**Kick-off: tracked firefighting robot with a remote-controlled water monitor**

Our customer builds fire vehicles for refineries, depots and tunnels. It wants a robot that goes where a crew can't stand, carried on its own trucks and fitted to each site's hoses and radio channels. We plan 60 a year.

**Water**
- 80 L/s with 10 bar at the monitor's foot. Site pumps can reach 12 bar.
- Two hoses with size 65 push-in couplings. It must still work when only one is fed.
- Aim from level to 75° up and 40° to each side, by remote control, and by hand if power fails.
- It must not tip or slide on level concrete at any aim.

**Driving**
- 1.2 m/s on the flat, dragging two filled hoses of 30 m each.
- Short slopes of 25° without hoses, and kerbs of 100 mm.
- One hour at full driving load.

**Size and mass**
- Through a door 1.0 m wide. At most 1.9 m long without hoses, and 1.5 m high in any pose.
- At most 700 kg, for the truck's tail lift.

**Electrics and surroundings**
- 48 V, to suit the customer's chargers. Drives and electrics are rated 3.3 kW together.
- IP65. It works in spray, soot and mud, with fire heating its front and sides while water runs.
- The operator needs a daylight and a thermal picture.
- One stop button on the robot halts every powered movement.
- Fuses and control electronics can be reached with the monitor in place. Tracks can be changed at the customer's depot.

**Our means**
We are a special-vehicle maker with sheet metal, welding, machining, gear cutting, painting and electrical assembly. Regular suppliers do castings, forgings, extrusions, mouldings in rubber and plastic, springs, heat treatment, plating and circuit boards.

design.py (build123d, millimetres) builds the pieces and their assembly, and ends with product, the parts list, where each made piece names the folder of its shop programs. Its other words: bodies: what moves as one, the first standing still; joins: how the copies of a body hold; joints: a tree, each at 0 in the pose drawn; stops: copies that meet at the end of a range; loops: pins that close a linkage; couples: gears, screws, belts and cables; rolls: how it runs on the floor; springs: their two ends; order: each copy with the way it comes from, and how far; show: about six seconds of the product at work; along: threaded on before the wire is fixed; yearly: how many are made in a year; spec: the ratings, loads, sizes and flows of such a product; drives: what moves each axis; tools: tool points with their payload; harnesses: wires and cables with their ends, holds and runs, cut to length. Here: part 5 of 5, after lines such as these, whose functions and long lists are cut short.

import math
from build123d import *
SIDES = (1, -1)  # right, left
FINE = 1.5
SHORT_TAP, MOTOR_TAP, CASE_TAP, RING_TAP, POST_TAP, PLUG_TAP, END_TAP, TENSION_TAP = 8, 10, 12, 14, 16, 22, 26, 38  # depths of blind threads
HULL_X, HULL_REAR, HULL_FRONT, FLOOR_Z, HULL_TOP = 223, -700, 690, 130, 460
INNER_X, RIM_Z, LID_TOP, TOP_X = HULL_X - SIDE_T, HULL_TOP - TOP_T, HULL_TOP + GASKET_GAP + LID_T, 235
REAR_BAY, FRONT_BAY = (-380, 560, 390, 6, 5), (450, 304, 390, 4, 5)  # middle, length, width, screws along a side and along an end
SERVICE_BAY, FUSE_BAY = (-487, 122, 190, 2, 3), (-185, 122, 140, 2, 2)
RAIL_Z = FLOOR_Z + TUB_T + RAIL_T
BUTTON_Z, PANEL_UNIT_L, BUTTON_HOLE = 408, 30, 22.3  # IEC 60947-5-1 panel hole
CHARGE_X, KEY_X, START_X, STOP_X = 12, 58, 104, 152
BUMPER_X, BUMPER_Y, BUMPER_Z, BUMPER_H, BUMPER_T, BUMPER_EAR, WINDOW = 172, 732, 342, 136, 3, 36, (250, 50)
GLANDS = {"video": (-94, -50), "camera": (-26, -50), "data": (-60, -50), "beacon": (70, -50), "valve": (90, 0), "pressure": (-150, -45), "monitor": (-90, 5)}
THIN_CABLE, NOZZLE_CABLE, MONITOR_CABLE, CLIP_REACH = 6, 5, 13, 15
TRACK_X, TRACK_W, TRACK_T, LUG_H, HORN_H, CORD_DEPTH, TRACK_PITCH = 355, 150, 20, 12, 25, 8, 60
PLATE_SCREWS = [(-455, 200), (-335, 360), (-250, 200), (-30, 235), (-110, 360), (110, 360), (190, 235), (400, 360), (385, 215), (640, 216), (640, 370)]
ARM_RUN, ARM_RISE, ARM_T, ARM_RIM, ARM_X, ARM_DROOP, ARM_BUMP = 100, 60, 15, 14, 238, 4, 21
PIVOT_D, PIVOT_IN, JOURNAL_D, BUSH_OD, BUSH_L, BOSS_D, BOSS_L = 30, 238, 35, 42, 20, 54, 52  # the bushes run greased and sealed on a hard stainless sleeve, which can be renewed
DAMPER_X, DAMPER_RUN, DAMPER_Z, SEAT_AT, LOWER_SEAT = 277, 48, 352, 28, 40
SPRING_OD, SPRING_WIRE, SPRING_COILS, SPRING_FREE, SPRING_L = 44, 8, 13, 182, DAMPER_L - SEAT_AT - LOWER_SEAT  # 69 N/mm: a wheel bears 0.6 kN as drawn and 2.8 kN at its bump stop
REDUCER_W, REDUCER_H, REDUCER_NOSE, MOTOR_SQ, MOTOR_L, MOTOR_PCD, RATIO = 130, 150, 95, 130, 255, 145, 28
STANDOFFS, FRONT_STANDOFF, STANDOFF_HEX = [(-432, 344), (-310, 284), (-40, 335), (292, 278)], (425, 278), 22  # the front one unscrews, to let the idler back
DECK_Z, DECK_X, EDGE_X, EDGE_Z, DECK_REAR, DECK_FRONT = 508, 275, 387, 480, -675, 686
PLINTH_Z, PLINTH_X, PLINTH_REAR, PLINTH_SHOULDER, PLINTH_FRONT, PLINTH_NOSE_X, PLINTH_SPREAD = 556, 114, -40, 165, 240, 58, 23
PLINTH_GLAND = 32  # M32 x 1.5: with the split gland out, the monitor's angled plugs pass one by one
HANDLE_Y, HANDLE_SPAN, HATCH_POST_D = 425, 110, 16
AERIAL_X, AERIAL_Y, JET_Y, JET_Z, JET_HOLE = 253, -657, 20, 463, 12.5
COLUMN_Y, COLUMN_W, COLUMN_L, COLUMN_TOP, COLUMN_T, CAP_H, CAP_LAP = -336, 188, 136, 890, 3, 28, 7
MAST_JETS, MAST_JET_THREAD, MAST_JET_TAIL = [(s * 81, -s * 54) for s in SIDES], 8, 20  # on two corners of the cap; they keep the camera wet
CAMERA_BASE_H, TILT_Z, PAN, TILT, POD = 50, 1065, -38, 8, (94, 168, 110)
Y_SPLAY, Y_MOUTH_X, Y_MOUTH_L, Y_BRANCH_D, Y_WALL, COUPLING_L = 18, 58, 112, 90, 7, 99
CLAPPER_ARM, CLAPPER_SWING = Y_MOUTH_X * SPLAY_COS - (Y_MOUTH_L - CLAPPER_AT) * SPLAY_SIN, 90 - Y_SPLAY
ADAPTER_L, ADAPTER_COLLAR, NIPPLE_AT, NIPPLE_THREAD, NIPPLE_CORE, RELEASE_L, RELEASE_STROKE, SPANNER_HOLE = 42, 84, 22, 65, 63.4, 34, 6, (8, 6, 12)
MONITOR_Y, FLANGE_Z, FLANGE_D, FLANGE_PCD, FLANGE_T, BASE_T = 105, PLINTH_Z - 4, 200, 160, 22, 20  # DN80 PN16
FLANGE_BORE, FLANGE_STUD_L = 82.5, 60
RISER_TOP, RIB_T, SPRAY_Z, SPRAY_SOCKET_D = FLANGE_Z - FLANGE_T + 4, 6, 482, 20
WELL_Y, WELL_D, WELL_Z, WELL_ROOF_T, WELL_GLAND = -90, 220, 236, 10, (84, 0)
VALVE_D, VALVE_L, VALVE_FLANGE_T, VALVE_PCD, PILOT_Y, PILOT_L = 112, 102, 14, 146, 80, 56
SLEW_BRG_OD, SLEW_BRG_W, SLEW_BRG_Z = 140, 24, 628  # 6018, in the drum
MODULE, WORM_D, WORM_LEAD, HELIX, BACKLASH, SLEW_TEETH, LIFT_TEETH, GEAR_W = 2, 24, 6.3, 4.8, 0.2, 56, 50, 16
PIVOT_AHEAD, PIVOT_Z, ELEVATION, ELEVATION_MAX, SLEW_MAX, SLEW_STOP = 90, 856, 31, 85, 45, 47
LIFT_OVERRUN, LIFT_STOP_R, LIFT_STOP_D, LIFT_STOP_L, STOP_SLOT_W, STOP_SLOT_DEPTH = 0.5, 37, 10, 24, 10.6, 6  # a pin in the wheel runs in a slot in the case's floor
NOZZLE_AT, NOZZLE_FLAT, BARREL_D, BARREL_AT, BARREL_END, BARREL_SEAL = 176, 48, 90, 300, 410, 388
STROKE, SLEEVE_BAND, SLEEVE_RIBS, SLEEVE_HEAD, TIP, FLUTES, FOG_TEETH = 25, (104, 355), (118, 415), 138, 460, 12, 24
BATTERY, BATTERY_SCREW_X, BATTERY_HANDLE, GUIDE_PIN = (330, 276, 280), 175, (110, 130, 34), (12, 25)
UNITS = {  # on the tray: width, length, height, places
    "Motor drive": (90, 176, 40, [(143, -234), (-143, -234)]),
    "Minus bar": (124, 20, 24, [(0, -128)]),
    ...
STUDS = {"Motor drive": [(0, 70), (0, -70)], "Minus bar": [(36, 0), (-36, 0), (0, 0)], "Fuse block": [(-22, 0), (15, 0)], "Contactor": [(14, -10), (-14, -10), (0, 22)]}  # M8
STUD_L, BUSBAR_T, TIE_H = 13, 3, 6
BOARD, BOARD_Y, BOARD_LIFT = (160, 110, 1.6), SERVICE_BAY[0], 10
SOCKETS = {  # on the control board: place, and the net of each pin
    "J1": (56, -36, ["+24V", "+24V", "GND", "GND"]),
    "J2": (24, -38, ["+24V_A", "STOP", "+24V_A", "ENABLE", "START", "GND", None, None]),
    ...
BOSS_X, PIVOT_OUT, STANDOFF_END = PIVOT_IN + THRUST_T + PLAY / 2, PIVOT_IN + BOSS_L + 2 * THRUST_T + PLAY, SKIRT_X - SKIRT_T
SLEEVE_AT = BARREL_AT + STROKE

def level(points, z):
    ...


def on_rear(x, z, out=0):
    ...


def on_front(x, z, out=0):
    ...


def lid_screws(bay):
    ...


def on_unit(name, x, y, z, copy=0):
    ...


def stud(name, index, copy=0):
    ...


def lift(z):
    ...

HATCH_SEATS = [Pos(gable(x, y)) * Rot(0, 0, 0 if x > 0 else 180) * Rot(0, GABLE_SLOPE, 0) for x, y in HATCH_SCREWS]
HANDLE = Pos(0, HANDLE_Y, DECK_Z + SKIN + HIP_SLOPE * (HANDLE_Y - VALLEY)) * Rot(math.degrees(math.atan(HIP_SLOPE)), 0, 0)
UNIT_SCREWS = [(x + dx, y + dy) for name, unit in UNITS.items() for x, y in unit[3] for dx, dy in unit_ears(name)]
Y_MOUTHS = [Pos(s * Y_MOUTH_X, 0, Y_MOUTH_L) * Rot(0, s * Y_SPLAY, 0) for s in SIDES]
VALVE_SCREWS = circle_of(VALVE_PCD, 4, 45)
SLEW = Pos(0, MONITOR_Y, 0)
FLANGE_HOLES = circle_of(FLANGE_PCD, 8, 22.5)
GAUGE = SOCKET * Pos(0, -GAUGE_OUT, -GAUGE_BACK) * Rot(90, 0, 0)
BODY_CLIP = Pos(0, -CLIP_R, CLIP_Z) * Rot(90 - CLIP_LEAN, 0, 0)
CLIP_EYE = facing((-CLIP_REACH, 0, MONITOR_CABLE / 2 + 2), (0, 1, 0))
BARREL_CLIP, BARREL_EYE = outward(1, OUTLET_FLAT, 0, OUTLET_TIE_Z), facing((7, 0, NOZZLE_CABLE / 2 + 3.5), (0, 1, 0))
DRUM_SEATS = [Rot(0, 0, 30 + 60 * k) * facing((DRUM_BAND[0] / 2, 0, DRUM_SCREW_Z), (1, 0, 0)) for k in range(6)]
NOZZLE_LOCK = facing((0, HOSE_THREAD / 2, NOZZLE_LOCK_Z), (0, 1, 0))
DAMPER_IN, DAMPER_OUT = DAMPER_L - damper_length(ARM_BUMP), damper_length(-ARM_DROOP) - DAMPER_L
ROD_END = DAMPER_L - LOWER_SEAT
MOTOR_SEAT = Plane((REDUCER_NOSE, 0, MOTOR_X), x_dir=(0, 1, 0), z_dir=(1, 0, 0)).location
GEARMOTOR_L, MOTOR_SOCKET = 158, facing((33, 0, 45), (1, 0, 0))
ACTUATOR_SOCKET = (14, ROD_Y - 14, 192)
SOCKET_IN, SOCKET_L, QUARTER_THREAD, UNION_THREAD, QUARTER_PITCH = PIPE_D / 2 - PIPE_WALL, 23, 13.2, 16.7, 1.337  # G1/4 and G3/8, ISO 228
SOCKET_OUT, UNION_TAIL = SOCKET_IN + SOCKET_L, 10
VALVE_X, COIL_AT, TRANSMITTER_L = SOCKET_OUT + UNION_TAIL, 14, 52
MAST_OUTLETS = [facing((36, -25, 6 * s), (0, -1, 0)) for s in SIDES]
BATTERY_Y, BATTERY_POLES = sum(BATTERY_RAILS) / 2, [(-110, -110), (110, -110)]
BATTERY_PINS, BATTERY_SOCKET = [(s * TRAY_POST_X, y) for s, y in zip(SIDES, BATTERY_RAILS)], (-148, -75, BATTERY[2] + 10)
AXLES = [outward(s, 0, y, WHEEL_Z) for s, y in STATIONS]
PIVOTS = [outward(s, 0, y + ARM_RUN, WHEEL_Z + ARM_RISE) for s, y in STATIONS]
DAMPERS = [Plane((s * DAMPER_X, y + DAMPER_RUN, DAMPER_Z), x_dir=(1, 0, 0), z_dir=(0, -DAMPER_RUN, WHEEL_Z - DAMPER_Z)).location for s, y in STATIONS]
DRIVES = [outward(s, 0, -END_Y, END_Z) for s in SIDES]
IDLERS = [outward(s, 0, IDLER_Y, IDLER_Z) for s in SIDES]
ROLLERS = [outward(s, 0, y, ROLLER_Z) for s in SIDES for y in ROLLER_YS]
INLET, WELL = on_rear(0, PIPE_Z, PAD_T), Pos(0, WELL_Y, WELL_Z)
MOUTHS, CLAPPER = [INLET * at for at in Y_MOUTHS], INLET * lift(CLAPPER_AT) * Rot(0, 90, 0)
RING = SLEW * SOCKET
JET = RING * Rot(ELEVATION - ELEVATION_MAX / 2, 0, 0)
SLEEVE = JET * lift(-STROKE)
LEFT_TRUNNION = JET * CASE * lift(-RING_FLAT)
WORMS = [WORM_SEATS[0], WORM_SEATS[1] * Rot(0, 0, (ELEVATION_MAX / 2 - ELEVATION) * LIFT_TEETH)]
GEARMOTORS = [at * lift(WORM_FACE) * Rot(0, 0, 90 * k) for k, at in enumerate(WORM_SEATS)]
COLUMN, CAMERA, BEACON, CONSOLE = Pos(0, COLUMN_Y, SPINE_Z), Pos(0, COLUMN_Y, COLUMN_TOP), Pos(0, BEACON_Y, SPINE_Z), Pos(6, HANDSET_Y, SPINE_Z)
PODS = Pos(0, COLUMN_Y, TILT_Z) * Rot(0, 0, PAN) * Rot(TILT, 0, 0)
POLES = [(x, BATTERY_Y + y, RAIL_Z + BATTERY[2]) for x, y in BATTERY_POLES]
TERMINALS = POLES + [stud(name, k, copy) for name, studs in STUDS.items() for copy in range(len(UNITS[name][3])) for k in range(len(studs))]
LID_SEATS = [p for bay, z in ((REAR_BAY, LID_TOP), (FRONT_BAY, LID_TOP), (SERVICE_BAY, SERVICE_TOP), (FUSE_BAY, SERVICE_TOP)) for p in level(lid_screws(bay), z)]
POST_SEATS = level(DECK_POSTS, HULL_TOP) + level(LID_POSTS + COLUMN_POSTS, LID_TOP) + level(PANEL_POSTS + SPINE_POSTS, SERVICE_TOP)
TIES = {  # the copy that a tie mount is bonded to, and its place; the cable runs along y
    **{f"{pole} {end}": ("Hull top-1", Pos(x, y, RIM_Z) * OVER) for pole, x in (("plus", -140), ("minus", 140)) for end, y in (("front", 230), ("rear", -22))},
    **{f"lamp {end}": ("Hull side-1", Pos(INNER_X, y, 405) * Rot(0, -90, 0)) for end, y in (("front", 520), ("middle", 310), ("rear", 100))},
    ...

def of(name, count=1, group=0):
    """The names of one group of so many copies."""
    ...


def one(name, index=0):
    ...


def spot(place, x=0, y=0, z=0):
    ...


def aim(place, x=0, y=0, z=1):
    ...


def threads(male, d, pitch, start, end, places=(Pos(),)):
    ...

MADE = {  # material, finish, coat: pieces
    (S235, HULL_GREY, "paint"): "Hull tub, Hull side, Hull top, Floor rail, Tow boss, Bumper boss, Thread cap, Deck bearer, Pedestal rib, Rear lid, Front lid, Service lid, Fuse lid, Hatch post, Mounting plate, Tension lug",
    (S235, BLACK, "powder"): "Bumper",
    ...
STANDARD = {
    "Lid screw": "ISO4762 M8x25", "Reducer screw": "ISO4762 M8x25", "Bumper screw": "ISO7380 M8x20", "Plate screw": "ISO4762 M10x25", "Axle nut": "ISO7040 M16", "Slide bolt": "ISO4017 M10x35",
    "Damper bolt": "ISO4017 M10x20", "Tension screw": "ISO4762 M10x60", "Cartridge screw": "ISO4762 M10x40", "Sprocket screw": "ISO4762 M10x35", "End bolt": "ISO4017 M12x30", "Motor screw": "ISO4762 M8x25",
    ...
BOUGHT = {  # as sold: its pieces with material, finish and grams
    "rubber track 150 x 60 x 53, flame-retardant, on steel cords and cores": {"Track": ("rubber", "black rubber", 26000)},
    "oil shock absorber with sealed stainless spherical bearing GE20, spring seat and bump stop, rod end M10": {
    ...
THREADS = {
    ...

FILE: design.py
    **{name: threads(True, 20, FINE, -9, 0) for name in ("Cable gland", "Monitor gland")}, "Plinth gland": threads(True, PLINTH_GLAND, FINE, -9, 0),
    "Panel nut": threads(False, 22, FINE, 0, 6), "Gland nut": threads(False, PLINTH_GLAND, FINE, 0, 7), "Handle": threads(True, 6, 1, -10, 0, [(s * HANDLE_SPAN / 2, 0) for s in SIDES]),
    "Sensor socket": threads(False, QUARTER_THREAD, QUARTER_PITCH, 8, SOCKET_L), "Pressure sensor": threads(True, QUARTER_THREAD, QUARTER_PITCH, -12, 0),
    "Spray socket": threads(True, UNION_THREAD, QUARTER_PITCH, SOCKET_L - 12, SOCKET_L), "Union nut": threads(False, UNION_THREAD, QUARTER_PITCH, -10, 3), "Spray jet": threads(True, 12, 1, -18, 0),
    "Mast jet": threads(True, MAST_JET_THREAD, 1, -MAST_JET_TAIL, 0),
    **{name: threads(True, 8, 1.25, 0, STUD_L, level(studs, UNITS[name][2])) for name, studs in STUDS.items()},
    "Battery": threads(True, 8, 1.25, 0, STUD_L, level(BATTERY_POLES, BATTERY[2])),
    "Damper rod": threads(True, 10, 1.5, ROD_END, ROD_END + 14), "Damper eye": threads(False, 10, 1.5, ROD_END, ROD_END + POST_TAP),
    "Pressure gauge": threads(True, 10, 1, -7, 0), "Board standoff": threads(True, 3, 0.5, -6, 0) + threads(False, 3, 0.5, BOARD_LIFT - 7, BOARD_LIFT),
}
pieces = {name: {"folder": name.lower().replace(" ", "_"), "material": material, "finish": finish} for (material, finish, _), names in MADE.items() for name in names.split(", ")}
pieces |= {name: {"bought": size} for name, size in STANDARD.items()}
pieces |= {name: {"bought": sold, **dict(zip(("material", "finish", "grams"), data))} for sold, parts in BOUGHT.items() for name, data in parts.items()}
for name, planned in THREADS.items():
    pieces[name]["threads"] = planned
for name in ("Stem nut", "Clapper pin", "Clapper plug", "Panel screw", "Deck screw", "Column screw", "Foot screw", "Gearmotor screw", "Drum screw", "Damper bolt", "Valve screw"):  # A4: they stand in water or spray
    pieces[name] |= {"material": "stainless steel 316", "finish": "stainless steel"}

bodies, joints, joins, loops, stops, springs, couples, drives = {"hull": ["Hull tub-1"]}, [], [], [], [], [], [], []


def moves(name, on, copies, place, axis=None, kind="hinge", **more):
    bodies[name] = copies
    joints.append({"name": name, "type": kind, "on": on, "moves": name, "at": spot(place), "axis": axis or aim(place), **more})


def join(how, first, *others):
    joins.extend([first, other, how] for other in others)


def put(copies, way, travel=60, **more):
    return {"put": [copies] if isinstance(copies, str) else copies, "from": list(way), "travel": travel, **more}


def group(name, first, *steps):
    return {"group": name, "steps": [{"put": [first] if isinstance(first, str) else first}, *steps]}


def ties_on(copy):
    return [one("Tie mount", k) for k, (on, _) in enumerate(TIES.values()) if on == copy]


def rings(kind, index):
    return [one(f"{kind} bearing inner ring", index), one(f"{kind} bearing outer ring", index)]


def hub_steps(name, wheel, n, side, *more):
    """A wheel gets its bearings and their spacer on the bench, and slides onto its axle."""
    out = [side, 0, 0]
    join("press", wheel, *of("Wheel bearing outer ring", 2, n))
    return [group(name, wheel, *more, put(rings("Wheel", 2 * n), [-side, 0, 0]), put(one("Bearing spacer", n), out, 100), put(rings("Wheel", 2 * n + 1), out)),
            put("@" + name, out, CLEAR_OF_PINS), put(one("Axle washer", n), out), put(one("Axle nut", n), out)]


ABOVE, BELOW, AHEAD, BEHIND, RIGHT, LEFT = [0, 0, 1], [0, 0, -1], [0, 1, 0], [0, -1, 0], [1, 0, 0], [-1, 0, 0]
SIDE_NAMES, CLEAR_OF_PINS = ("right", "left"), 250

# The hull is MIG welded; the waterway in it is TIG welded, and joined to it with 309L, so that no water seal lies among the electrics
join("weld", "Hull tub-1", *of("Hull side", 2), "Hull top-1", *of("Floor rail", 4), *of("Tow boss", 2), *of("Bumper boss", 4), "Main pipe-1", "Inlet pad-1", "Well tube-1")
join("weld", "Hull top-1", *of("Hull side", 2), "Riser-1", *of("Pedestal rib", 4))
join("weld", "Main pipe-1", "Pipe elbow-1", "Inlet pad-1", "Pipe branch-1")
well_caps = [one("Thread cap", 2 * len(PLATE_SCREWS) + k) for k in range(len(VALVE_SCREWS))]
join("weld", "Well roof-1", "Well tube-1", "Pipe branch-1", *well_caps)
join("weld", "Riser-1", "Pipe elbow-1", "Riser flange-1", "Spray socket-1", "Sensor socket-1", *of("Pedestal rib", 4))
order = [
    {"put": ["Hull tub-1"]}, put(of("Floor rail", 4), ABOVE, 340), put([*of("Tow boss", 2), *of("Bumper boss", 4)], ABOVE, 280),
    group("main pipe", "Main pipe-1", put("Inlet pad-1", BEHIND)), put("@main pipe", BEHIND, 740), put("Pipe elbow-1", ABOVE, 220), put("Riser-1", ABOVE),
    put("Pipe branch-1", BELOW, 160), group("well", "Well roof-1", put("Well tube-1", BELOW), put(well_caps, ABOVE)), put("@well", BELOW, 140),
]
for k, (side, hand) in enumerate(zip(SIDES, SIDE_NAMES)):
    caps = of("Thread cap", len(PLATE_SCREWS), k)
    join("weld", one("Hull side", k), *caps, *of("Deck bearer", 3, k))
    order += [group(f"{hand} side", one("Hull side", k), put(caps, [-side, 0, 0])), put(f"@{hand} side", [side, 0, 0])]
order += [
    put("Hull top-1", ABOVE, 120), put("Spray socket-1", RIGHT, 200), put("Sensor socket-1", LEFT, 200), put(of("Pedestal rib", 4), ABOVE, 100), put("Riser flange-1", ABOVE),
    put(of("Deck bearer", 3), RIGHT), put(of("Deck bearer", 3, 1), LEFT),
]

for k, (side, hand) in enumerate(zip(SIDES, SIDE_NAMES)):
    out, inward = [side, 0, 0], [-side, 0, 0]
    shaft, cartridge, keys, plate = one("Drive shaft", k), one("Cartridge", k), of("Drive key", 2, k), one("Mounting plate", k)
    cones, cups = of("Taper bearing inner ring", 2, k), of("Taper bearing outer ring", 2, k)
    reducer, motor = [one(f"Reducer {part}", k) for part in ("case", "output", "input")], [one(f"Track motor {part}", k) for part in ("stator", "rotor")]
    moves(f"{hand} sprocket", "hull", [shaft, *keys, *cones, reducer[1], *of("Sprocket screw", 6, k), *of("Sprocket lock washer", 6, k),
                                       *(one(n, k) for n in ("Shaft nut", "Sprocket hub", "Sprocket", "End plate", "End lock washer", "End bolt"))], DRIVES[k] * lift(TRACK_X), LEFT)
    moves(f"{hand} rotor", "hull", [motor[1], reducer[2]], DRIVES[k] * MOTOR_SEAT)
    moves(f"{hand} idler", "hull", [one("Idler", k), *of("Wheel bearing outer ring", 2, 10 + k)], IDLERS[k] * lift(TRACK_X), LEFT)
    couples += [{"follows": f"{hand} rotor", "drive": f"{hand} sprocket", "ratio": side * RATIO, "between": [reducer[2], reducer[1]], "unit": True},
                {"follows": f"{hand} idler", "drive": f"{hand} sprocket", "between": [one("Idler", k), one("Sprocket", k)], "belt": one("Track", k)}]
    drives.append({"joint": f"{hand} sprocket", "by": motor, "rated": 125, "peak": 290, "speed": 640, "brake": True})  # 1.39 m/s; 4.7 kN of pull from both
    join("press", cartridge, *cups, one("Shaft seal", k))
    join("press", shaft, *cones, *keys)
    join("press", motor[1], reducer[2])
    pins = [one("Tension lug", k), *of("Pivot pin", 5, k), *of("Damper pin", 5, k), *of("Roller stub", 2, k), *of("Skirt standoff", len(STANDOFFS), k)]
    join("weld", plate, *pins)
    join("weld", one("Idler slide", k), one("Idler axle", k))
    order += [
        group(f"{hand} gearmotor", reducer, put(motor, AHEAD), put(of("Motor screw", 4, k), AHEAD, 280)),
        {"put": [f"@{hand} gearmotor"], "path": [[-23 * side, 0, 0], [0, 0, 360]]},
        put([one("Bonded washer", len(LID_SEATS + POST_SEATS) + 4 * k + n) for n in range(4)], out), put(of("Reducer screw", 4, k), out),
        group(f"{hand} shaft", shaft, put(cones[1], inward, 190)),
        group(f"{hand} cartridge", cartridge, put(cups[0], inward), put(cups[1], out), put(f"@{hand} shaft", out, 210), put(cones[0], inward, 130), put(one("Shaft nut", k), inward, 110),
              put(one("Shaft seal", k), out, 90), put(one("Cartridge O-ring", k), inward, 100), put(keys, AHEAD)),
        put(f"@{hand} cartridge", out, 260), put(of("Cartridge washer", 6, k), out, 200), put(of("Cartridge screw", 6, k), out, 200),
        group(f"{hand} plate", plate, put(pins, out)), put(f"@{hand} plate", out, 180), put(of("Plate screw", len(PLATE_SCREWS), k), out, CLEAR_OF_PINS),
    ]
    wheel_steps = []
    for n in range(5 * k, 5 * k + 5):
        name = f"{hand} {{}} {n % 5 + 1}".format
        arm, boss, axle, wheel, bushes, tyres = one("Swing arm", n), one("Arm boss", n), one("Wheel axle", n), one("Road wheel", n), of("Pivot bush", 2, n), of("Tyre", 2, n)
        damper, eye = [one("Damper body", n), one("Damper rod", n)], [one("Damper eye", n), one("Lower ball", n)]
        seals, washers, sleeve, nipple = of("Pivot seal", 2, n), of("Thrust washer", 2, n), one("Pivot sleeve", n), one("Grease nipple", n + 1)
        moves(name("arm"), "hull", [arm, boss, axle, *bushes, *seals, nipple, eye[1], *of("Wheel bearing inner ring", 2, n),
                                    *(one(part, n) for part in ("Axle collar", "Bearing spacer", "Axle washer", "Axle nut"))],
              PIVOTS[n] * lift(BOSS_X + BOSS_L / 2), LEFT, range=[-ARM_DROOP, ARM_BUMP])
        moves(name("wheel"), name("arm"), [wheel, *tyres, *of("Wheel bearing outer ring", 2, n)], AXLES[n] * lift(TRACK_X), LEFT)
        moves(name("damper"), "hull", damper[:1], DAMPERS[n], LEFT, range=[-10, 10])
        moves(name("piston"), name("damper"), [damper[1], one("Damper eye", n)], DAMPERS[n], kind="slide", range=[-DAMPER_IN, DAMPER_OUT])
        couples.append({"follows": name("wheel"), "drive": f"{hand} sprocket", "between": [tyres[k], one("Sprocket", k)], "belt": one("Track", k)})
        loops.append({"between": [name("piston"), name("arm")], "at": spot(AXLES[n], z=DAMPER_X), "axis": LEFT})
        stops += [{"joint": name("arm"), "at": end, "between": damper} for end in (-ARM_DROOP, ARM_BUMP)]
        springs.append({"copy": one("Spring", n), "from": [name("damper"), spot(DAMPERS[n], z=SEAT_AT)], "to": [name("piston"), spot(DAMPERS[n], z=SEAT_AT + SPRING_L)]})
        join("weld", arm, boss, axle)
        join("press", boss, *bushes, *seals)
        join("glue", wheel, *tyres)
        join("glue", one("Pivot pin", n), sleeve)  # retaining compound: it keeps water off the pin, and lets go when heated
        join("snap", one("Pin circlip", n), one("Pivot pin", n))
        order += [
            group(name("arm"), arm, put(boss, out), put(axle, out), put(bushes[0], inward), put(bushes[1], out, 160), put(seals[0], inward), put(seals[1], out, 160), put(nipple, AHEAD)),
            *(put(copy, out, CLEAR_OF_PINS) for copy in (washers[0], sleeve, "@" + name("arm"), washers[1], one("Pin circlip", n))),
            group(name("damper"), [*damper, one("Upper ball", n)], put(one("Spring", n), aim(DAMPERS[n]), 160), put(eye, aim(DAMPERS[n]))),
            *(put(copies, out, CLEAR_OF_PINS) for copies in ("@" + name("damper"), [one("Damper washer", n), one("Axle collar", n)], one("Damper bolt", n))),
        ]
        wheel_steps += hub_steps(name("wheel"), wheel, n, side, put(tyres[0], inward), put(tyres[1], out))
    for n in (2 * k, 2 * k + 1):
        name, roller = f"{hand} roller {n % 2 + 1}", one("Return roller", n)
        moves(name, "hull", [roller, *of("Wheel bearing outer ring", 2, 12 + n)], ROLLERS[n] * lift(TRACK_X), LEFT)
        couples.append({"follows": name, "drive": f"{hand} sprocket", "between": [roller, one("Sprocket", k)], "belt": one("Track", k)})
        order += hub_steps(name, roller, 12 + n, side)
    order += [
        group(f"{hand} slide", one("Idler slide", k), put(one("Idler axle", k), out)),
        *(put(copies, out, CLEAR_OF_PINS) for copies in (f"@{hand} slide", of("Slide washer", 2, k), of("Slide bolt", 2, k))), put(one("Tension screw", k), AHEAD, 80),
        *hub_steps(f"{hand} idler", one("Idler", k), 10 + k, side),
        *(put(copies, out, CLEAR_OF_PINS) for copies in (one("Sprocket hub", k), one("Sprocket", k), of("Sprocket lock washer", 6, k),
                                                         of("Sprocket screw", 6, k), one("End plate", k), one("End lock washer", k), one("End bolt", k))),
        *wheel_steps,
        # The track is endless. With the hull on stands and the idler fully back it is hung on the sprocket, then lifted from the side over rollers,
        # road wheels and, last, the idler, which is then pushed forward until the tension screw catches
        {"put": [one("Track", k)], "in_place": "wound"}, put(one("Front standoff", k), out, CLEAR_OF_PINS),
    ]

# Electrics, lids and deck
join("weld", "Deck-1", "Right valance-1", "Left valance-1", "Nose-1", "Tail-1", "Tail cowl-1", "Plinth-1")
join("weld", "Plinth-1", "Gland nut-1")
join("weld", "Front lid-1", *of("Hatch post", 4))
join("press", "Deck-1", *of("Clinch nut", 4))
join("weld", "Hatch-1", "Hatch hood-1")
join("weld", "Column half-1", "Column half-2", "Column cap-1")
join("weld", "Column half-2", "Column cap-1")
join("press", "Rear panel-1", *of("Clinch nut", 4, 1))
join("press", "Column cap-1", *of("Clinch nut", 4, 2))
join("rests", "Handset-1", "Spine-1")  # set down there while the robot stands; the operator carries it
for copy in ("Hull top-1", *of("Hull side", 2), "Tray-1", "Rear lid-1", "Gear case-1"):
    join("glue", copy, *ties_on(copy))
join("glue", "Tail cowl-1", "Name plate-1")
stop_washers = iter(of("Stop washer", len(LID_SEATS)))
for name, bay, posts in (("Rear", REAR_BAY, []), ("Front", FRONT_BAY, [put(of("Hatch post", 4), ABOVE)]), ("Service", SERVICE_BAY, []), ("Fuse", FUSE_BAY, [])):
    lid, gasket, spacers = f"{name} lid-1", f"{name} gasket-1", [next(stop_washers) for _ in lid_screws(bay)]
    join("glue", lid, gasket, *spacers)
    order.append(group(f"{name.lower()} lid", lid, *posts, put(gasket, BELOW), put(spacers, BELOW)))
terminal_nuts, well_gland = of("Terminal nut", len(TERMINALS)), one("Cable gland", len(GLANDS) - 1)
order += [
    put(of("Tow eye", 2), BEHIND), put(["Charging socket-1", "Key switch-1", "Start button-1", "Stop button-1"], BEHIND), put("Lamp bar-1", AHEAD),
    {"put": of("Panel nut", 4), "path": [[0, 50, 0], [0, 0, 180]]}, {"put": ["Panel nut-5"], "path": [[0, -110, 0], [0, 0, 240]]},
    put([*of("Cable gland", len(GLANDS) - 1), "Monitor gland-1", "Relief vent-1"], ABOVE, 120), put("Hull drain-1", BELOW, 140), put([*of("Tray post", 4), *of("Battery pin", 2)], ABOVE, 430),
    {"put": [well_gland], "path": [[0, 0, 20], [0, FRONT_BAY[0] - WELL_Y, 0], [0, 0, 320]]},
    group("relief valve", "Relief valve-1", put("Valve O-ring-1", ABOVE)), put("@relief valve", BELOW, 250), put(of("Valve screw", 4), BELOW, 260),
    put(["Spray valve-1", "Union nut-1"], RIGHT, 400), put("Pressure sensor-1", LEFT, 400),
    *({"put": [one("Tie mount", k)], "path": [aim(place, z=40), [0, FRONT_BAY[0] - place.position.Y, 0], [0, 0, 300]]} for k, (on, place) in enumerate(TIES.values()) if "Hull" in on),
    group("tray", "Tray-1", put([one(name, k) for name, unit in UNITS.items() for k in range(len(unit[3]))], ABOVE), put(of("Unit screw", len(UNIT_SCREWS)), ABOVE), put("Busbar-1", ABOVE),
          put(ties_on("Tray-1"), ABOVE), put(of("Board standoff", 6), ABOVE), put("Control board-1", ABOVE), put(of("Board screw", 6), ABOVE)),
    put("@tray", ABOVE, 200), put(of("Tray screw", 4), ABOVE, 200), put(terminal_nuts[2:], ABOVE, 200),
    put("Battery-1", ABOVE, 420), put(of("Battery screw", 4), ABOVE, 430), put(terminal_nuts[:2], ABOVE, 200),  # last, so that the hull is wired through its empty bay
    *(put(copies, ABOVE, 120) for copies in (
        ["@rear lid", "@front lid"], ["@service lid", "@fuse lid"],
        of("Bonded washer", len(LID_SEATS + POST_SEATS)), of("Lid screw", len(LID_SEATS)),
        [*of("Deck post", 6), *of("Lid post", 2), *of("Column post", 4), *of("Panel post", 4), *ties_on("Rear lid-1")])),
    *(group(f"coupling {k + 1}", one("Hose coupling", k), *(put(one(name, k), aim(at, z=-1)) for name in ("Release ring", "Inlet adapter", "Adapter O-ring"))) for k, at in enumerate(MOUTHS)),
    group("inlet", "Y inlet-1", put("Clapper-1", AHEAD, 100), put("Clapper pin-1", BELOW, 110), put(["Clapper washer-1", "Drip valve-1"], BELOW), put("Clapper plug-1", BELOW),
          *(put(f"@coupling {k + 1}", aim(at)) for k, at in enumerate(MOUTHS))),
    put("Inlet O-ring-1", BEHIND), put("@inlet", BEHIND), put(of("Inlet screw", 4), BEHIND, 150),
    put("Bumper-1", AHEAD), put(of("Bumper screw", 4), AHEAD),
    group("deck", "Deck-1", put("Right valance-1", RIGHT), put("Left valance-1", LEFT), put("Nose-1", AHEAD, 80), put("Tail-1", BEHIND),
          put("Tail cowl-1", ABOVE, 80), put("Name plate-1", BEHIND), put("Plinth-1", ABOVE), put("Gland nut-1", BELOW, 150), put(of("Clinch nut", 4), BELOW, 100),
          put(["Data aerial-1", "Video aerial-1"], ABOVE), put(of("Aerial nut", 2), BELOW, 150),
          put("Spray jet-1", RIGHT), put("Spray jet-2", LEFT), *({"put": [one("Jet nut", k)], "path": [[-30 * s, 0, 0], [0, 0, -80]]} for k, s in enumerate(SIDES))),
    put("@deck", ABOVE, 160), put([*of("Side panel", 2), "Plinth gland-1"], ABOVE), put(of("Deck screw", 8), ABOVE),
    group("column", "Column cap-1", put("Column half-1", BELOW), put("Column half-2", BELOW, 360), put(of("Clinch nut", 4, 2), BELOW, 360),
          put(of("Mast jet", 2), ABOVE), put(of("Mast jet nut", 2), BELOW, 360)),
    group("rear panel", "Rear panel-1", put(of("Clinch nut", 4, 1), BELOW)), put("@rear panel", ABOVE), put("Spine-1", ABOVE), put(of("Panel screw", 4) + of("Panel screw", 4, 2), ABOVE),
    put(of("Column foot", 2), ABOVE), put(of("Deck screw", 4, 2), ABOVE), put("@column", ABOVE), put(of("Column screw", 4), RIGHT, 190), put(of("Column screw", 4, 1), LEFT, 190),
    put([f"Camera {part}" for part in ("base-1", "yoke-1", "pods-1", "window-1", "window-2", "wiper-1")], ABOVE), put(of("Foot screw", 4), ABOVE, 30),
    put([f"Beacon {part}-1" for part in ("foot", "body", "lens", "cage", "gland")], ABOVE, 240), put(of("Foot screw", 4, 1), ABOVE, 240),
    group("hatch", "Hatch-1", put("Hatch hood-1", BEHIND), put("Handle-1", aim(HANDLE)), put(of("Handle nut", 2), aim(HANDLE, z=-1))), put("@hatch", ABOVE),
    *(put(one("Panel screw", 4 + k), aim(at)) for k, at in enumerate(HATCH_SEATS)),
]

# Inlet
moves("clapper", "hull", ["Clapper-1"], CLAPPER, ABOVE, range=[-CLAPPER_SWING, CLAPPER_SWING], holds_by="load")
for k, (side, hand) in enumerate(zip(SIDES, SIDE_NAMES)):
    ring = one("Release ring", k)
    moves(f"{hand} release", "hull", [ring], MOUTHS[k] * lift(ADAPTER_L), kind="slide", range=[0, RELEASE_STROKE], holds_by="hand")
    stops += [{"joint": f"{hand} release", "at": 0, "between": [ring, one("Inlet adapter", k)]}, {"joint": f"{hand} release", "at": RELEASE_STROKE, "between": [ring, one("Hose coupling", k)]},
              {"joint": "clapper", "at": -side * CLAPPER_SWING, "between": ["Clapper-1", one("Inlet adapter", k)]}]

# Monitor
WORM_MOTORS = [[f"{name}-1", f"{name} shaft-1"] for name in ("Gearmotor", "Lift gearmotor")]
LIFT_RANGE = [-ELEVATION - LIFT_OVERRUN, ELEVATION_MAX - ELEVATION + LIFT_OVERRUN]
worm_parts = lambda k: [one(name, k) for name in ("Worm", "Knob", "Knob pin")] + WORM_MOTORS[k][1:] + of("Worm bearing inner ring", 2, k)
moves("slew", "hull", ["Monitor body-1", "Drum-1", *of("Drum screw", 6), "Slew bearing outer ring-1", "Neck bearing outer ring-1", "Pressure gauge-1", "Cable clip-1", "Clip screw-1", *ties_on("Gear case-1"),
                       *of("Worm bearing outer ring", 4), *of("Worm seal", 2), "Gearmotor-1", "Lift gearmotor-1", *of("Gearmotor screw", 8), "Drum O-ring-1", "Swivel O-ring-1", "Grease nipple-1", "Ball wiper-1", "Cover gasket-1",
                       "Ball seal-1", "Trunnion ring-1", *of("Ring screw", 8), "Short bush-1", "Long bush-1", "Gear case-1", *of("Case screw", 4), *of("Case pin", 2), "Gear cover-1", *of("Cover screw", 5)],
      SLEW * lift(SLEW_BRG_Z), range=[-SLEW_STOP, SLEW_STOP])
moves("elevation", "slew", ["Outlet-1", "Trunnion-1", "Drive trunnion-1", *of("Cross pin", 2), "Elevation wheel-1", "Stop pin-1", *of("Elevation key", 2), "Shaft circlip-1", "Barrel clip-1",
                            "Nozzle body-1", "Nozzle O-ring-1", "Spider-1", "Baffle stem-1", *of("Stem nut", 2), "Baffle-1", "Nozzle set screw-1", "Sleeve O-ring-1",
                            "Nozzle actuator-1", *of("Actuator screw", 2)], JET, RIGHT, range=LIFT_RANGE)
moves("pattern", "elevation", ["Pattern sleeve-1", "Actuator rod-1", "Rod screw-1"], SLEEVE * lift(SLEEVE_AT), kind="slide", range=[0, STROKE])
moves("slew worm", "slew", worm_parts(0), WORMS[0])
moves("elevation worm", "slew", worm_parts(1), WORMS[1])
moves("pan", "hull", ["Camera yoke-1"], CAMERA)
moves("tilt", "pan", ["Camera pods-1", *of("Camera window", 2), "Camera wiper-1"], PODS, aim(PODS, 1, 0, 0), range=[-90 - TILT, 90 - TILT])
stops += [{"joint": "pattern", "at": 0, "between": ["Pattern sleeve-1", "Nozzle body-1"]}, *({"joint": "slew", "at": s * SLEW_STOP, "between": ["Drum-1", "Slew stop-1"]} for s in SIDES)]
stops += [{"joint": "elevation", "at": end, "between": ["Stop pin-1", "Gear case-1"]} for end in LIFT_RANGE]
couples += [{"follows": "slew worm", "drive": "slew", "ratio": SLEW_TEETH, "between": ["Worm-1", "Slew wheel-1"]},
            {"follows": "elevation worm", "drive": "elevation", "ratio": -LIFT_TEETH, "between": ["Worm-2", "Elevation wheel-1"]}]

# The worms pass 32% of their motors' 4.4 and 6.8 N m, and a quarter more at the bridges' 2.9 A. Raising the level nozzle takes 19 N m for its weight
# and 8.4 a bar for turning the water and for seal and trunnions: 74 N m at the relief valve's 6.5 bar, 103 at 10 bar
drives += [  # none of these has a brake: worms and lead screw lock themselves
    {"joint": "slew", "by": WORM_MOTORS[0], "rated": 78, "peak": 98, "speed": 8.6, "brake": True},
    {"joint": "elevation", "by": WORM_MOTORS[1], "rated": 108, "peak": 136, "speed": 6.2, "brake": True},
    {"joint": "pattern", "by": ["Nozzle actuator-1", "Actuator rod-1"], "rated": 500, "peak": 600, "speed": 6, "brake": True},
    {"joint": "pan", "by": ["Camera base-1", "Camera yoke-1"], "rated": 5, "peak": 8, "speed": 40, "brake": True},
    {"joint": "tilt", "by": ["Camera yoke-1", "Camera pods-1"], "rated": 5, "peak": 8, "speed": 30, "brake": True},
]
join("weld", "Base flange-1", "Spigot-1", "Slew stop-1")
join("weld", "Spigot-1", "Slew stop-1")
join("snap", "Spigot circlip-1", "Spigot-1")
join("snap", "Shaft circlip-1", "Drive trunnion-1")
join("press", "Spigot-1", "Slew key-1")
join("press", "Drive trunnion-1", *of("Elevation key", 2))
join("press", "Drum-1", "Slew bearing outer ring-1")
join("press", "Monitor body-1", "Neck bearing outer ring-1")
join("press", "Trunnion ring-1", "Short bush-1", "Long bush-1", *of("Case pin", 2))
join("press", "Elevation wheel-1", "Stop pin-1")
join("press", "Outlet-1", *of("Cross pin", 2))
join("glue", "Outlet-1", "Barrel clip-1")
for k, housing in enumerate(("Monitor body-1", "Gear case-1")):
    join("press", one("Worm", k), one("Knob pin", k), *of("Worm bearing inner ring", 2, k))
    join("press", housing, one("Worm seal", k), one("Worm bearing outer ring", 2 * k))  # the other ring slides in, and the motor's face stops it


def worm_steps(k):
    way = aim(WORMS[k])
    return [put(one("Worm", k), way, 160, lead=WORM_LEAD, at=spot(WORMS[k])), put(rings("Worm", 2 * k + 1), way), put(WORM_MOTORS[k], way, 30),
            put(of("Gearmotor screw", 4, k), way, 170), put(one("Worm seal", k), aim(WORMS[k], z=-1), 70), put(one("Knob", k), aim(WORMS[k], z=-1), 30), put(one("Knob pin", k), aim(WORMS[k], 1, 0, 0), 30)]


ALONG_JET, AGAINST_JET = aim(JET), aim(JET, z=-1)
monitor_steps = [
    put("Base flange-1", BELOW), put("Slew stop-1", BEHIND, 80), put("Dust O-ring-1", ABOVE, 160),
    group("drum", "Drum-1", put(rings("Slew", 0), ABOVE)), put("@drum", ABOVE, 180),
    put("Slew key-1", RIGHT), put("Slew wheel-1", ABOVE, 120), put("Spigot circlip-1", ABOVE),
    group("body", "Monitor body-1", put(["Swivel O-ring-1", "Drum O-ring-1"], BELOW, 120), put(rings("Neck", 0), BELOW, 120), put(rings("Worm", 0), aim(WORMS[0]), 120),
          put("Pressure gauge-1", aim(GAUGE)), put("Grease nipple-1", LEFT), put("Cable clip-1", aim(BODY_CLIP)), put("Clip screw-1", aim(BODY_CLIP))),
    put("@body", ABOVE, 120),
    *(put(one("Drum screw", k), aim(at), 40) for k, at in enumerate(DRUM_SEATS)), *worm_steps(0),
    group("elevation wheel", "Elevation wheel-1", put("Stop pin-1", RIGHT)),
    group("ball joint", "Trunnion ring-1", put("Short bush-1", RIGHT), put("Long bush-1", LEFT), put("Outlet-1", aim(RING), 100), put("Ball wiper-1", aim(RING), 220),
          put("Trunnion-1", RIGHT), put("Drive trunnion-1", LEFT), put(of("Cross pin", 2), ALONG_JET, 220),
          put("Gear case-1", LEFT), put(of("Case pin", 2), LEFT), put(of("Case screw", 4), LEFT), put(rings("Worm", 2), aim(WORMS[1]), 140),
          *({"put": [one("Elevation key", k)], "path": [aim(LEFT_TRUNNION, 8 * s, 0, 0), [-60, 0, 0]]} for k, s in enumerate(SIDES)),
          *(put(copies, LEFT) for copies in ("@elevation wheel", "Shaft circlip-1", "Cover gasket-1", "Gear cover-1", of("Cover screw", 5))),
          put(ties_on("Gear case-1"), LEFT), put("Barrel clip-1", RIGHT), *worm_steps(1)),
    put("Ball seal-1", aim(RING)), put("@ball joint", aim(RING), 160), put(of("Ring screw", 8), aim(RING), 80),
    group("baffle", "Baffle stem-1", put("Spider-1", AGAINST_JET), put("Stem nut-1", AGAINST_JET)),
    group("nozzle", "Nozzle body-1", put("@baffle", AGAINST_JET, 260), put("Baffle-1", ALONG_JET), put("Stem nut-2", ALONG_JET), put("Nozzle O-ring-1", AGAINST_JET),
          put("Sleeve O-ring-1", ALONG_JET), put("Pattern sleeve-1", ALONG_JET, 150),
          put(["Nozzle actuator-1", "Actuator rod-1"], aim(JET, 0, -1, 0)), put([*of("Actuator screw", 2), "Rod screw-1"], aim(JET, 0, -1, 0))),
    put("@nozzle", ALONG_JET), put("Nozzle set screw-1", aim(JET * NOZZLE_LOCK), 30),
]
order += [  # the monitor is built and pressure-tested on the bench; its nuts go on from the side, under the drum, with an open spanner
    group("monitor", "Spigot-1", *monitor_steps), put([*of("Flange stud", 8), "Flange O-ring-1"], ABOVE), put("@monitor", ABOVE),
    *({"put": [one("Flange nut", k)], "path": [[0, 0, FLANGE_STUD_L - FLANGE_T - BASE_T + 0.5], [x / 2, y / 2, 0]]} for k, (x, y) in enumerate(FLANGE_HOLES)),
    put("Right skirt-1", RIGHT), put(of("Skirt screw", 5), RIGHT), put("Left skirt-1", LEFT), put(of("Skirt screw", 5, 1), LEFT),
    {"put": ["Handset-1", *of("Handset aerial", 2), "Handset button-1"], "path": [[0, 0, 20], [600, 0, 0]]},
]

# 48 V, 76 A: battery, 100 A fuse, busbar, contactor, both motor drives, and back by the minus bar. The converter has a fused outlet ahead of the contactor.
# The key switch closes the battery's own main relay: with the key out, every stud in the hull is dead.
# Charging, 18 A, goes to the battery's own port, with the key out. Its relay closes only on the bridge between the plug's pilot pins, and the main relay is then
# held open: the socket is dead without a plug, and the robot can't move with one.
# 24 V, 12.5 A: from the converter to J1. The board passes it on, through fuses that reset themselves and still hold their loads at 60 C:
#   4 A: logic and brakes of the drives (J3, J4, with CAN and enable), contactor coil (J5), start and stop buttons (J2)
#   5 A: radio (J8), which feeds the camera head over its Ethernet cable
#   one each: beacon 0.75 A, spray valve 0.75 A, lamp bar with obstacle sensor 1.85 A (J7), pressure sensor 0.1 A (J6), the encoders' regulator 0.3 A
#   9 A, through the stop relay: H-bridges for slew and elevation motor, 2.9 A each, and for the nozzle actuator, 0.74 A (J6); behind 0.75 A, the relief valve's solenoid (J7)
# 5 V, 0.5 A, twice: one regulator for the controller, and a short-proof one for both encoders of the monitor (J6).
# Each drive feeds its motor's phases and, through the feedback cable, its encoder, thermistor and brake.
# One contact of the stop button drops contactor and stop relay, and so all five drives; the other takes enable from the track drives, and their brakes close.
# Recoil guard: without current the relief valve opens at 6 bar, which no aim of the nozzle can tip the robot with. Its solenoid allows full pressure only while the controller
# asks for it and the board's comparators find the elevation at 27 degrees or more. Stop button, key, battery trip, reset, a tripped fuse and a broken core all drop it.

harnesses = []


def harness(name, ends, runs, holds=None, after="Tray screw-1", **contents):
    harnesses.append({"name": name, "after": after, "ends": ends, "holds": holds or {}, "runs": runs, **contents})


def link(name, first, last, *way, cover=None, **more):
    """A harness of one run, from end a to end b."""
    harness(name, {"a": first, "b": last}, [{"via": ["a", *way, "b"], **({"cover": cover} if cover else {})}], **more)


def plug(on, by, at, out, **more):
    return {"on": on, "by": by, "at": list(at), "out": list(out), **more}


def board_plug(ref, **more):
    return {"board": "Control board-1", "ref": ref, "out": ABOVE, **more}


def lug(name, index, out, copy=0):
    return plug(one(name, copy), "ring M8", stud(name, index, copy), out, row=ABOVE)


def lugs(*studs):
    """The two lugs of a straight link, each aimed at the other."""
    return [lug(name, index, list((Vector(stud(*other)[:2]) - Vector(stud(name, index, copy)[:2])).normalized()), copy) for (name, index, copy), other in zip(studs, studs[::-1])]


def panel_end(name, x, by="screw"):
    return plug(one(name), by, spot(on_rear(x, BUTTON_Z, -PANEL_UNIT_L)), AHEAD, row=RIGHT, pitch=5)


def tied(name, bundle):
    mount, (on, place) = one("Tie mount", list(TIES).index(name)), TIES[name]
    return {"tie": mount, "at": spot(place, z=TIE_H + bundle / 2), "along": aim(place, 0, 1, 0), **({"after": mount} if "lid" in on else {})}


def gland(name):
    return {"by": "Monitor gland-1" if name == "monitor" else one("Cable gland", list(GLANDS).index(name)), "at": [*GLANDS[name], HULL_TOP + 8], "along": ABOVE}


def cores(ref, pins, colours, amps):
    """From these pins of a socket on the board to the first pins of the other end."""
    return [[SOCKETS[ref][2][pin - 1], str(pin), str(k), colour, load] for k, (pin, colour, load) in enumerate(zip(pins, colours.split(), amps), 1)]


def singles(first, last, size, rows):
    return [[net, f"{first}.{a}", f"{last}.{b}", f"{size} mm2 {colour} flex", load] for net, a, b, colour, load in rows]


def cable(kind, d, first="a", last="b", **more):
    return {"kind": kind, "d": d, "from": first, "to": last, **more}


for pole, at, far, net, colour in (("plus", POLES[0], lug("Fuse block", 0, [-0.6, 0.8, 0]), "BATTERY", "red"), ("minus", POLES[1], lug("Minus bar", 2, [0.6, 0.8, 0]), "MINUS", "black")):
    link(f"Battery {pole}", plug("Battery-1", "ring M8", at, BEHIND, row=ABOVE, after="Battery screw-1"), far, 118, "front", 255, "rear", 185,
         holds={end: tied(f"{pole} {end}", 10.4) for end in ("front", "rear")}, wires=singles("a", "b", 35, [(net, 1, 1, colour, 76)]))

FEEDBACK = {"ENCODER_5V": "white", "ENCODER_0V": "brown", "DATA_P": "green", "DATA_N": "yellow", "HEAT_1": "grey", "HEAT_2": "pink", "BRAKE_0V": "blue", "BRAKE_24V": "red"}
for k, (side, hand) in enumerate(zip(SIDES, ("Right", "Left"))):
    drive, stator, motor_end, ref = one("Motor drive", k), one("Track motor stator", k), DRIVES[k] * MOTOR_SEAT * lift(MOTOR_L + 8), f"J{3 + k}"
    drive_face = lambda x, way: on_unit("Motor drive", side * x, way * UNITS["Motor drive"][1] / 2, 24, k)
    link(f"{hand} drive plus", *lugs(("Contactor", k, 0), ("Motor drive", 1, k)), 128, wires=singles("a", "b", 35, [("+48V", 1, 1, "red", 35)]))
    link(f"{hand} drive minus", *lugs(("Minus bar", k, 0), ("Motor drive", 0, k)), 97, wires=singles("a", "b", 35, [("MINUS", 1, 1, "black", 35)]))
    link(f"{hand} motor", plug(stator, "lead", spot(motor_end, y=25), AHEAD, row=RIGHT, pitch=7), plug(drive, "ferrule", drive_face(24, 1), AHEAD, row=RIGHT, pitch=10), 250, [side * 170, -85, 340],
         cover="sleeve", wires=singles("a", "b", 10, [(phase, n, n, colour, 35) for n, (phase, colour) in enumerate(zip("UVW", ("yellow", "green", "blue")), 1)]))
    link(f"{hand} feedback", plug(stator, "M12 8", spot(motor_end, y=-25), AHEAD), plug(drive, "Micro-Fit 2x4", drive_face(-22, 1), AHEAD, row=RIGHT), 220, [side * 122, -80, 340],
         cables=[cable("8x0.25 screened cable, twisted pairs", 6.8, cores=[[net, str(n), str(n), colour, 0.7 if "BRAKE" in net else 0.1] for n, (net, colour) in enumerate(FEEDBACK.items(), 1)])])
    link(f"{hand} drive control", board_plug(ref, keyed="either fits: both carry the same bus"), plug(drive, "Micro-Fit 2x3", drive_face(-22, -1), BEHIND, row=RIGHT), 200, [side * 70, -408, 446],
         cover="twisted", wires=singles("a", "b", 0.5, cores(ref, range(1, 6), "red black yellow green white", (0.8, 0.8, 0.05, 0.05, 0.02))))

link("Contactor coil", board_plug("J5"), plug("Contactor-1", "spade 4.8", on_unit("Contactor", 0, -35, 22), BEHIND, row=RIGHT, pitch=12), 120, "tie", 85,
     holds={"tie": tied("coil", 3.6)}, wires=singles("a", "b", 0.5, cores("J5", (1, 2), "red blue", (0.25, 0.25))))
link("Board supply", board_plug("J1"), plug("Converter-1", "Mini-Fit 2x2", on_unit("Converter", -35, 35, 26), LEFT, row=AHEAD, keyed="white housing, the input's is black"), 80,
     wires=singles("a", "b", 1, cores("J1", range(1, 5), "red red black black", [6.25] * 4)))
link("Radio supply", board_plug("J8"), plug("Radio-1", "Micro-Fit 2x2", on_unit("Radio", 35, -35, 22), RIGHT, row=AHEAD), 85,
     cover="twisted", wires=singles("a", "b", 0.75, cores("J8", range(1, 5), "red black yellow green", (2.7, 2.7, 0.05, 0.05))))
harness("Converter",
        {"fuses": plug("Fuse block-1", "ferrule", on_unit("Fuse block", 38, 0, 26), RIGHT), "bar": plug("Minus bar-1", "ferrule", on_unit("Minus bar", 52, -10, 12), BEHIND),
         "converter": plug("Converter-1", "Mini-Fit 2x2", on_unit("Converter", -20, 45, 20), AHEAD, row=RIGHT, keyed="black housing, the output's is white")},
        [["fuses", 85, "meeting"], ["bar", 100, "meeting"], {"via": ["meeting", 165, "tie", 100, "converter"], "cover": "braid"}],
        {"tie": tied("supply", 5), "meeting": {"at": [58, -235, 390], "along": BEHIND}},
        wires=[["AUX", "fuses.1", "converter.1", "1 mm2 red flex", 7], ["MINUS", "bar.1", "converter.2", "1 mm2 black flex", 7]])
harness("Charger and key",
        {"battery": plug("Battery-1", "Mega-Fit 2x3", spot(Pos(0, BATTERY_Y, RAIL_Z), *BATTERY_SOCKET), BEHIND, row=RIGHT, after="Battery screw-1"),
         "charger": panel_end("Charging socket", CHARGE_X, "solder"), "key": panel_end("Key switch", KEY_X)},
        [{"via": ["battery", 170, "tie 0", *(step for k in range(1, 5) for step in (202, f"tie {k}")), 185, "fork"], "cover": "braid"}, ["fork", 90, "charger"], ["fork", 135, "key"]],
        {**{f"tie {k}": tied(f"charger {k}", 10) for k in range(5)}, "fork": {"at": [-50, -625, 412], "along": RIGHT}},
        wires=[["CHARGE", "battery.1", "charger.1", "AWG12 red flex", 18], ["CHARGE_RETURN", "battery.4", "charger.2", "AWG12 black flex", 18],
               *singles("battery", "charger", 1.5, [("PILOT_1", 2, 3, "yellow", 0.01), ("PILOT_2", 5, 4, "green", 0.01)]),
               *singles("battery", "key", 1.5, [("ON_1", 3, 1, "white", 0.01), ("ON_2", 6, 2, "grey", 0.01)])])
harness("Buttons", {"board": board_plug("J2"), "stop": panel_end("Stop button", STOP_X), "start": panel_end("Start button", START_X)},
        [{"via": ["board", 130, "fork"], "cover": "braid"}, ["fork", 95, "stop"], ["fork", 80, "start"]], {"fork": {"at": [100, -600, 428], "along": [0.6, -0.8, 0]}},
        wires=singles("board", "stop", 0.5, cores("J2", range(1, 5), "red orange red white", (0.25, 0.25, 0.05, 0.05))) + singles("board", "start", 0.5, cores("J2", (5, 6), "green black", (0.01, 0.01))))

LINKS = {"video": -22, "data": -4, "camera": 20}
harness("Aerials and camera",
        {**{f"{name} port": plug("Radio-1", "RJ45" if name == "camera" else "SMA", on_unit("Radio", x, 45, 22), AHEAD, row=RIGHT, keyed="coloured boots") for name, x in LINKS.items()},
         **{name: plug(f"{name.title()} aerial-1", "SMA", (side * AERIAL_X, AERIAL_Y, DECK_Z - 14), BELOW, exit=[-0.6 * side, 0.8, 0], fitted_in_place=True) for name, side in zip(("data", "video"), SIDES)},
         "camera": plug("Camera base-1", "M12 8", spot(CAMERA, z=-10), BELOW, fitted_in_place=True)},
        [["video port", 325, "tray", 230, "video gland", 200, "video tie", 262, "video rear tie", 230, "video"],
         ["data port", 280, "tray", 230, "data gland", 220, "data tie", 287, "data middle tie", 240, [-130, -590, LID_TOP + 9], "data rear tie", 280, "data"],
         ["camera port", 255, "tray", 245, "camera gland", 240, "camera tie", 545, [-80, COLUMN_Y, LID_TOP + 16], spot(COLUMN, -10, 0, 20), "camera"]],
        {"tray": tied("radio", 12.6), **{f"{name} gland": gland(name) for name in LINKS}, **{f"{name} tie": tied(name, THIN_CABLE) for name in (*LINKS, "video rear", "data middle", "data rear")}},
        cables=[cable("Cat6" if name == "camera" else "coax", THIN_CABLE, f"{name} port", name) for name in LINKS])
harness("Beacon, valves and lamp",
        {"board": board_plug("J7"), "beacon": plug("Beacon body-1", "M12 4", spot(BEACON, z=-8), BELOW, exit=[0.8, 0.6, 0], fitted_in_place=True),
         "valve": plug("Spray valve-1", "M12 4", (VALVE_X + COIL_AT, MONITOR_Y - 52, SPRAY_Z + 13.5), ABOVE, exit=BEHIND, fitted_in_place=True),
         "relief": plug("Relief valve-1", "M12 4", spot(WELL, 0, PILOT_Y, -PILOT_L), BELOW, exit=[0.96, -0.28, 0], fitted_in_place=True),
         "lamp": plug("Lamp bar-1", "M12 4", spot(on_front(0, BUMPER_Z, -18)), BEHIND, exit=RIGHT)},
        [{"via": ["board", 255, [80, -320, 395], "tray"], "cover": "ties"}, ["tray", 220, "beacon gland", 205, "beacon tie", 172, "beacon rear tie", 290, "beacon"],
         ["tray", 275, "valve gland", 78, "valve"], ["tray", 280, [86, -95, 385], "well gland", 170, "relief"],
         ["tray", 370, [110, -50, 395], "rear", 212, "middle", 212, "front", 310, [185, 620, 380], "lamp"]],
        {"tray": tied("deck", 14.6), **{f"{name} gland": gland(name) for name in ("beacon", "valve")}, **{f"{name} tie": tied(name, THIN_CABLE) for name in ("beacon", "beacon rear")},
         **{end: tied(f"lamp {end}", 6.4) for end in ("rear", "middle", "front")}, "well gland": {"by": well_gland, "at": spot(WELL, *WELL_GLAND, WELL_ROOF_T + 8), "along": ABOVE}},
        cables=[cable("2x0.75 cable", THIN_CABLE, "board", "beacon", cores=cores("J7", (1, 2), "brown blue", (0.4, 0.4))),
                cable("2x0.75 cable", THIN_CABLE, "board", "valve", cores=cores("J7", (3, 4), "brown blue", (0.35, 0.35))),
                cable("2x0.75 cable", THIN_CABLE, "board", "relief", cores=cores("J7", (9, 10), "brown blue", (0.35, 0.35))),
                cable("4x0.75 cable", 6.4, "board", "lamp", cores=cores("J7", range(5, 9), "brown white blue black", (0.9, 0.85, 0.05, 0.01)))])

MOTOR_CORES = ("brown white red blue black", (2.3, 2.3, 0.03, 0.03, 0.01))
harness("Monitor",
        {"board": board_plug("J6", fitted_in_place=True), "nozzle": plug("Nozzle actuator-1", "M8 3", spot(JET, *ACTUATOR_SOCKET), AGAINST_JET, after="Flange nut-8"),
         "pressure": plug("Pressure sensor-1", "M12 4", (-SOCKET_OUT - TRANSMITTER_L, MONITOR_Y, SPRAY_Z), LEFT, exit=BEHIND, fitted_in_place=True),
         **{name: plug(WORM_MOTORS[k][0], "M12 5", spot(at * MOTOR_SOCKET), aim(at * MOTOR_SOCKET), exit=aim(at, z=-1), after="Flange nut-8", keyed="each reaches its own side only")
            for k, (name, at) in enumerate(zip(("slew", "elevation"), GEARMOTORS))}},
        [{"via": ["board", 265, [-62, -320, 395], "tray"], "cover": "ties"}, ["tray", 280, "hull", 98, "plinth"], {"via": ["plinth", 305, "body"], "cover": "braid"},
         ["tray", 250, "pressure gland", 165, "pressure"],
         ["body", 335, spot(SLEW, 50, -70, 835), "slew"], ["body", 210, spot(SLEW, -70, -65, 835), "case", 115, "elevation"],
         ["body", 405, spot(SLEW, 60, -60, 830), spot(SLEW, 112, 60, 850), "barrel", 175, spot(JET, 55, -45, 150), spot(JET, 25, -78, 120), "nozzle"]],
        {"tray": tied("monitor", 14.2), "hull": gland("monitor"), "pressure gland": gland("pressure"),
         "barrel": {"by": "Barrel clip-1", "at": spot(JET * BARREL_CLIP * BARREL_EYE), "along": ALONG_JET, "after": "Flange nut-8"},
         "plinth": {"by": "Plinth gland-1", "at": [*GLANDS["monitor"], PLINTH_Z + 8], "along": ABOVE, "after": "Plinth gland-1"},
         "body": {"by": "Cable clip-1", "at": spot(SLEW * BODY_CLIP * CLIP_EYE), "along": aim(BODY_CLIP * CLIP_EYE), "after": "Flange nut-8"}, "case": tied("elevation", 6.2) | {"after": "Flange nut-8"}},
        cables=[cable("5x0.5 robot cable", 6.2, "board", "slew", cores=cores("J6", (1, 2, 7, 8, 9), *MOTOR_CORES)),
                cable("5x0.5 robot cable", 6.2, "board", "elevation", cores=cores("J6", (3, 4, 10, 11, 12), *MOTOR_CORES)),
                cable("2x0.5 robot cable", NOZZLE_CABLE, "board", "nozzle", cores=cores("J6", (5, 6), "brown blue", (0.6, 0.6))),
                cable("2x0.5 screened cable", THIN_CABLE, "board", "pressure", cores=cores("J6", (13, 14), "brown blue", (0.02, 0.02)))])

JET_ENDS = [plug(one("Spray jet", k), "fitting", (s * (EDGE_X - 18), JET_Y, JET_Z), [-s, 0, 0]) for k, s in enumerate(SIDES)]
link("Right spray hose", plug("Spray valve-1", "fitting", (VALVE_X + 54, MONITOR_Y, SPRAY_Z), RIGHT), JET_ENDS[0], 260, [230, 95, 480], after="Deck post-1", cables=[cable("PA12 hose 6x4", 6)])
link("Left spray hose", plug("Spray valve-1", "fitting", (VALVE_X + 32, MONITOR_Y + 25, SPRAY_Z), AHEAD), JET_ENDS[1], 160, "tie", 460, [-110, 195, 470], [-225, 170, 475],
     holds={"tie": tied("hose", 6)}, after="Deck post-1", cables=[cable("PA12 hose 6x4", 6)])
harness("Mast hoses",
        {**{f"outlet {k}": plug("Spray valve-1", "fitting", spot(Pos(VALVE_X, MONITOR_Y, SPRAY_Z) * at), BEHIND) for k, at in enumerate(MAST_OUTLETS)},
         **{f"jet {k}": plug(one("Mast jet", k), "fitting", spot(CAMERA, *at, -MAST_JET_TAIL), BELOW) for k, at in enumerate(MAST_JETS)}},
        [["outlet 0", 63, "pair"], ["outlet 1", 63, "pair"], {"via": ["pair", 260, "tie", 255, [80, COLUMN_Y, LID_TOP + 16], "fork"], "cover": "ties"},
         ["fork", 305, "jet 0"], ["fork", 325, spot(COLUMN, 0, 40, 170), "jet 1"]],
        {"pair": {"at": [124, 20, 483], "along": BEHIND}, "tie": tied("mast hoses", 6.8), "fork": {"at": spot(COLUMN, 30, 10, 50), "along": ABOVE}},
        after="Deck post-1", cables=[cable("PA12 hose 4x2.5", 4, f"outlet {k}", f"jet {k}") for k in range(len(MAST_JETS))])

product = {
    "name": "Tracked firefighting robot",
    "yearly": 60,
    "pieces": pieces, "bodies": bodies, "joins": joins, "joints": joints, "loops": loops, "stops": stops, "springs": springs, "couples": couples, "drives": drives,
    "rolls": {"along": AHEAD, "wheels": [[f"{hand} wheel 3", *of("Tyre", 2, 5 * k + 2)] for k, hand in enumerate(SIDE_NAMES)], "driven_by": "right wheel 3"},
    "tools": [{"on": "Pattern sleeve-1", "at": spot(SLEEVE, z=TIP), "payload_kg": 2}],  # the water in the nozzle
    "harnesses": harnesses,
    "order": order,
    "show": [
        {"move": {"right sprocket": 360, "left sprocket": 360, "pan": -PAN, "tilt": -TILT}, "seconds": 1.5},
        {"move": {"slew": SLEW_MAX, "elevation": 50, "pattern": STROKE, "pan": SLEW_MAX - PAN, "tilt": 25}, "seconds": 1.5},
        {"move": {"slew": -SLEW_MAX, "elevation": -8, "pan": -SLEW_MAX - PAN, "tilt": -10}, "seconds": 2},
        {"move": {"slew": 0, "elevation": 0, "pattern": 0, "pan": 0, "tilt": 0}, "seconds": 1.2},
    ],
    "spec": {
        "grams": 550000,
        "volts": 48, "watts": 3300, "ip": 65,
        "flows": [{"of": "water", "bar": 10, "in": spot(INLET * at, z=COUPLING_L - 5), "out": spot(JET, 36, 0, BARREL_END - 2)} for at in Y_MOUTHS],
        "loads": [{"on": "Nozzle body-1", "newtons": 3600, "way": AGAINST_JET, "at": spot(JET, z=BARREL_END)}, {"in": "Monitor body-1", "bar": 12}],
    },
}
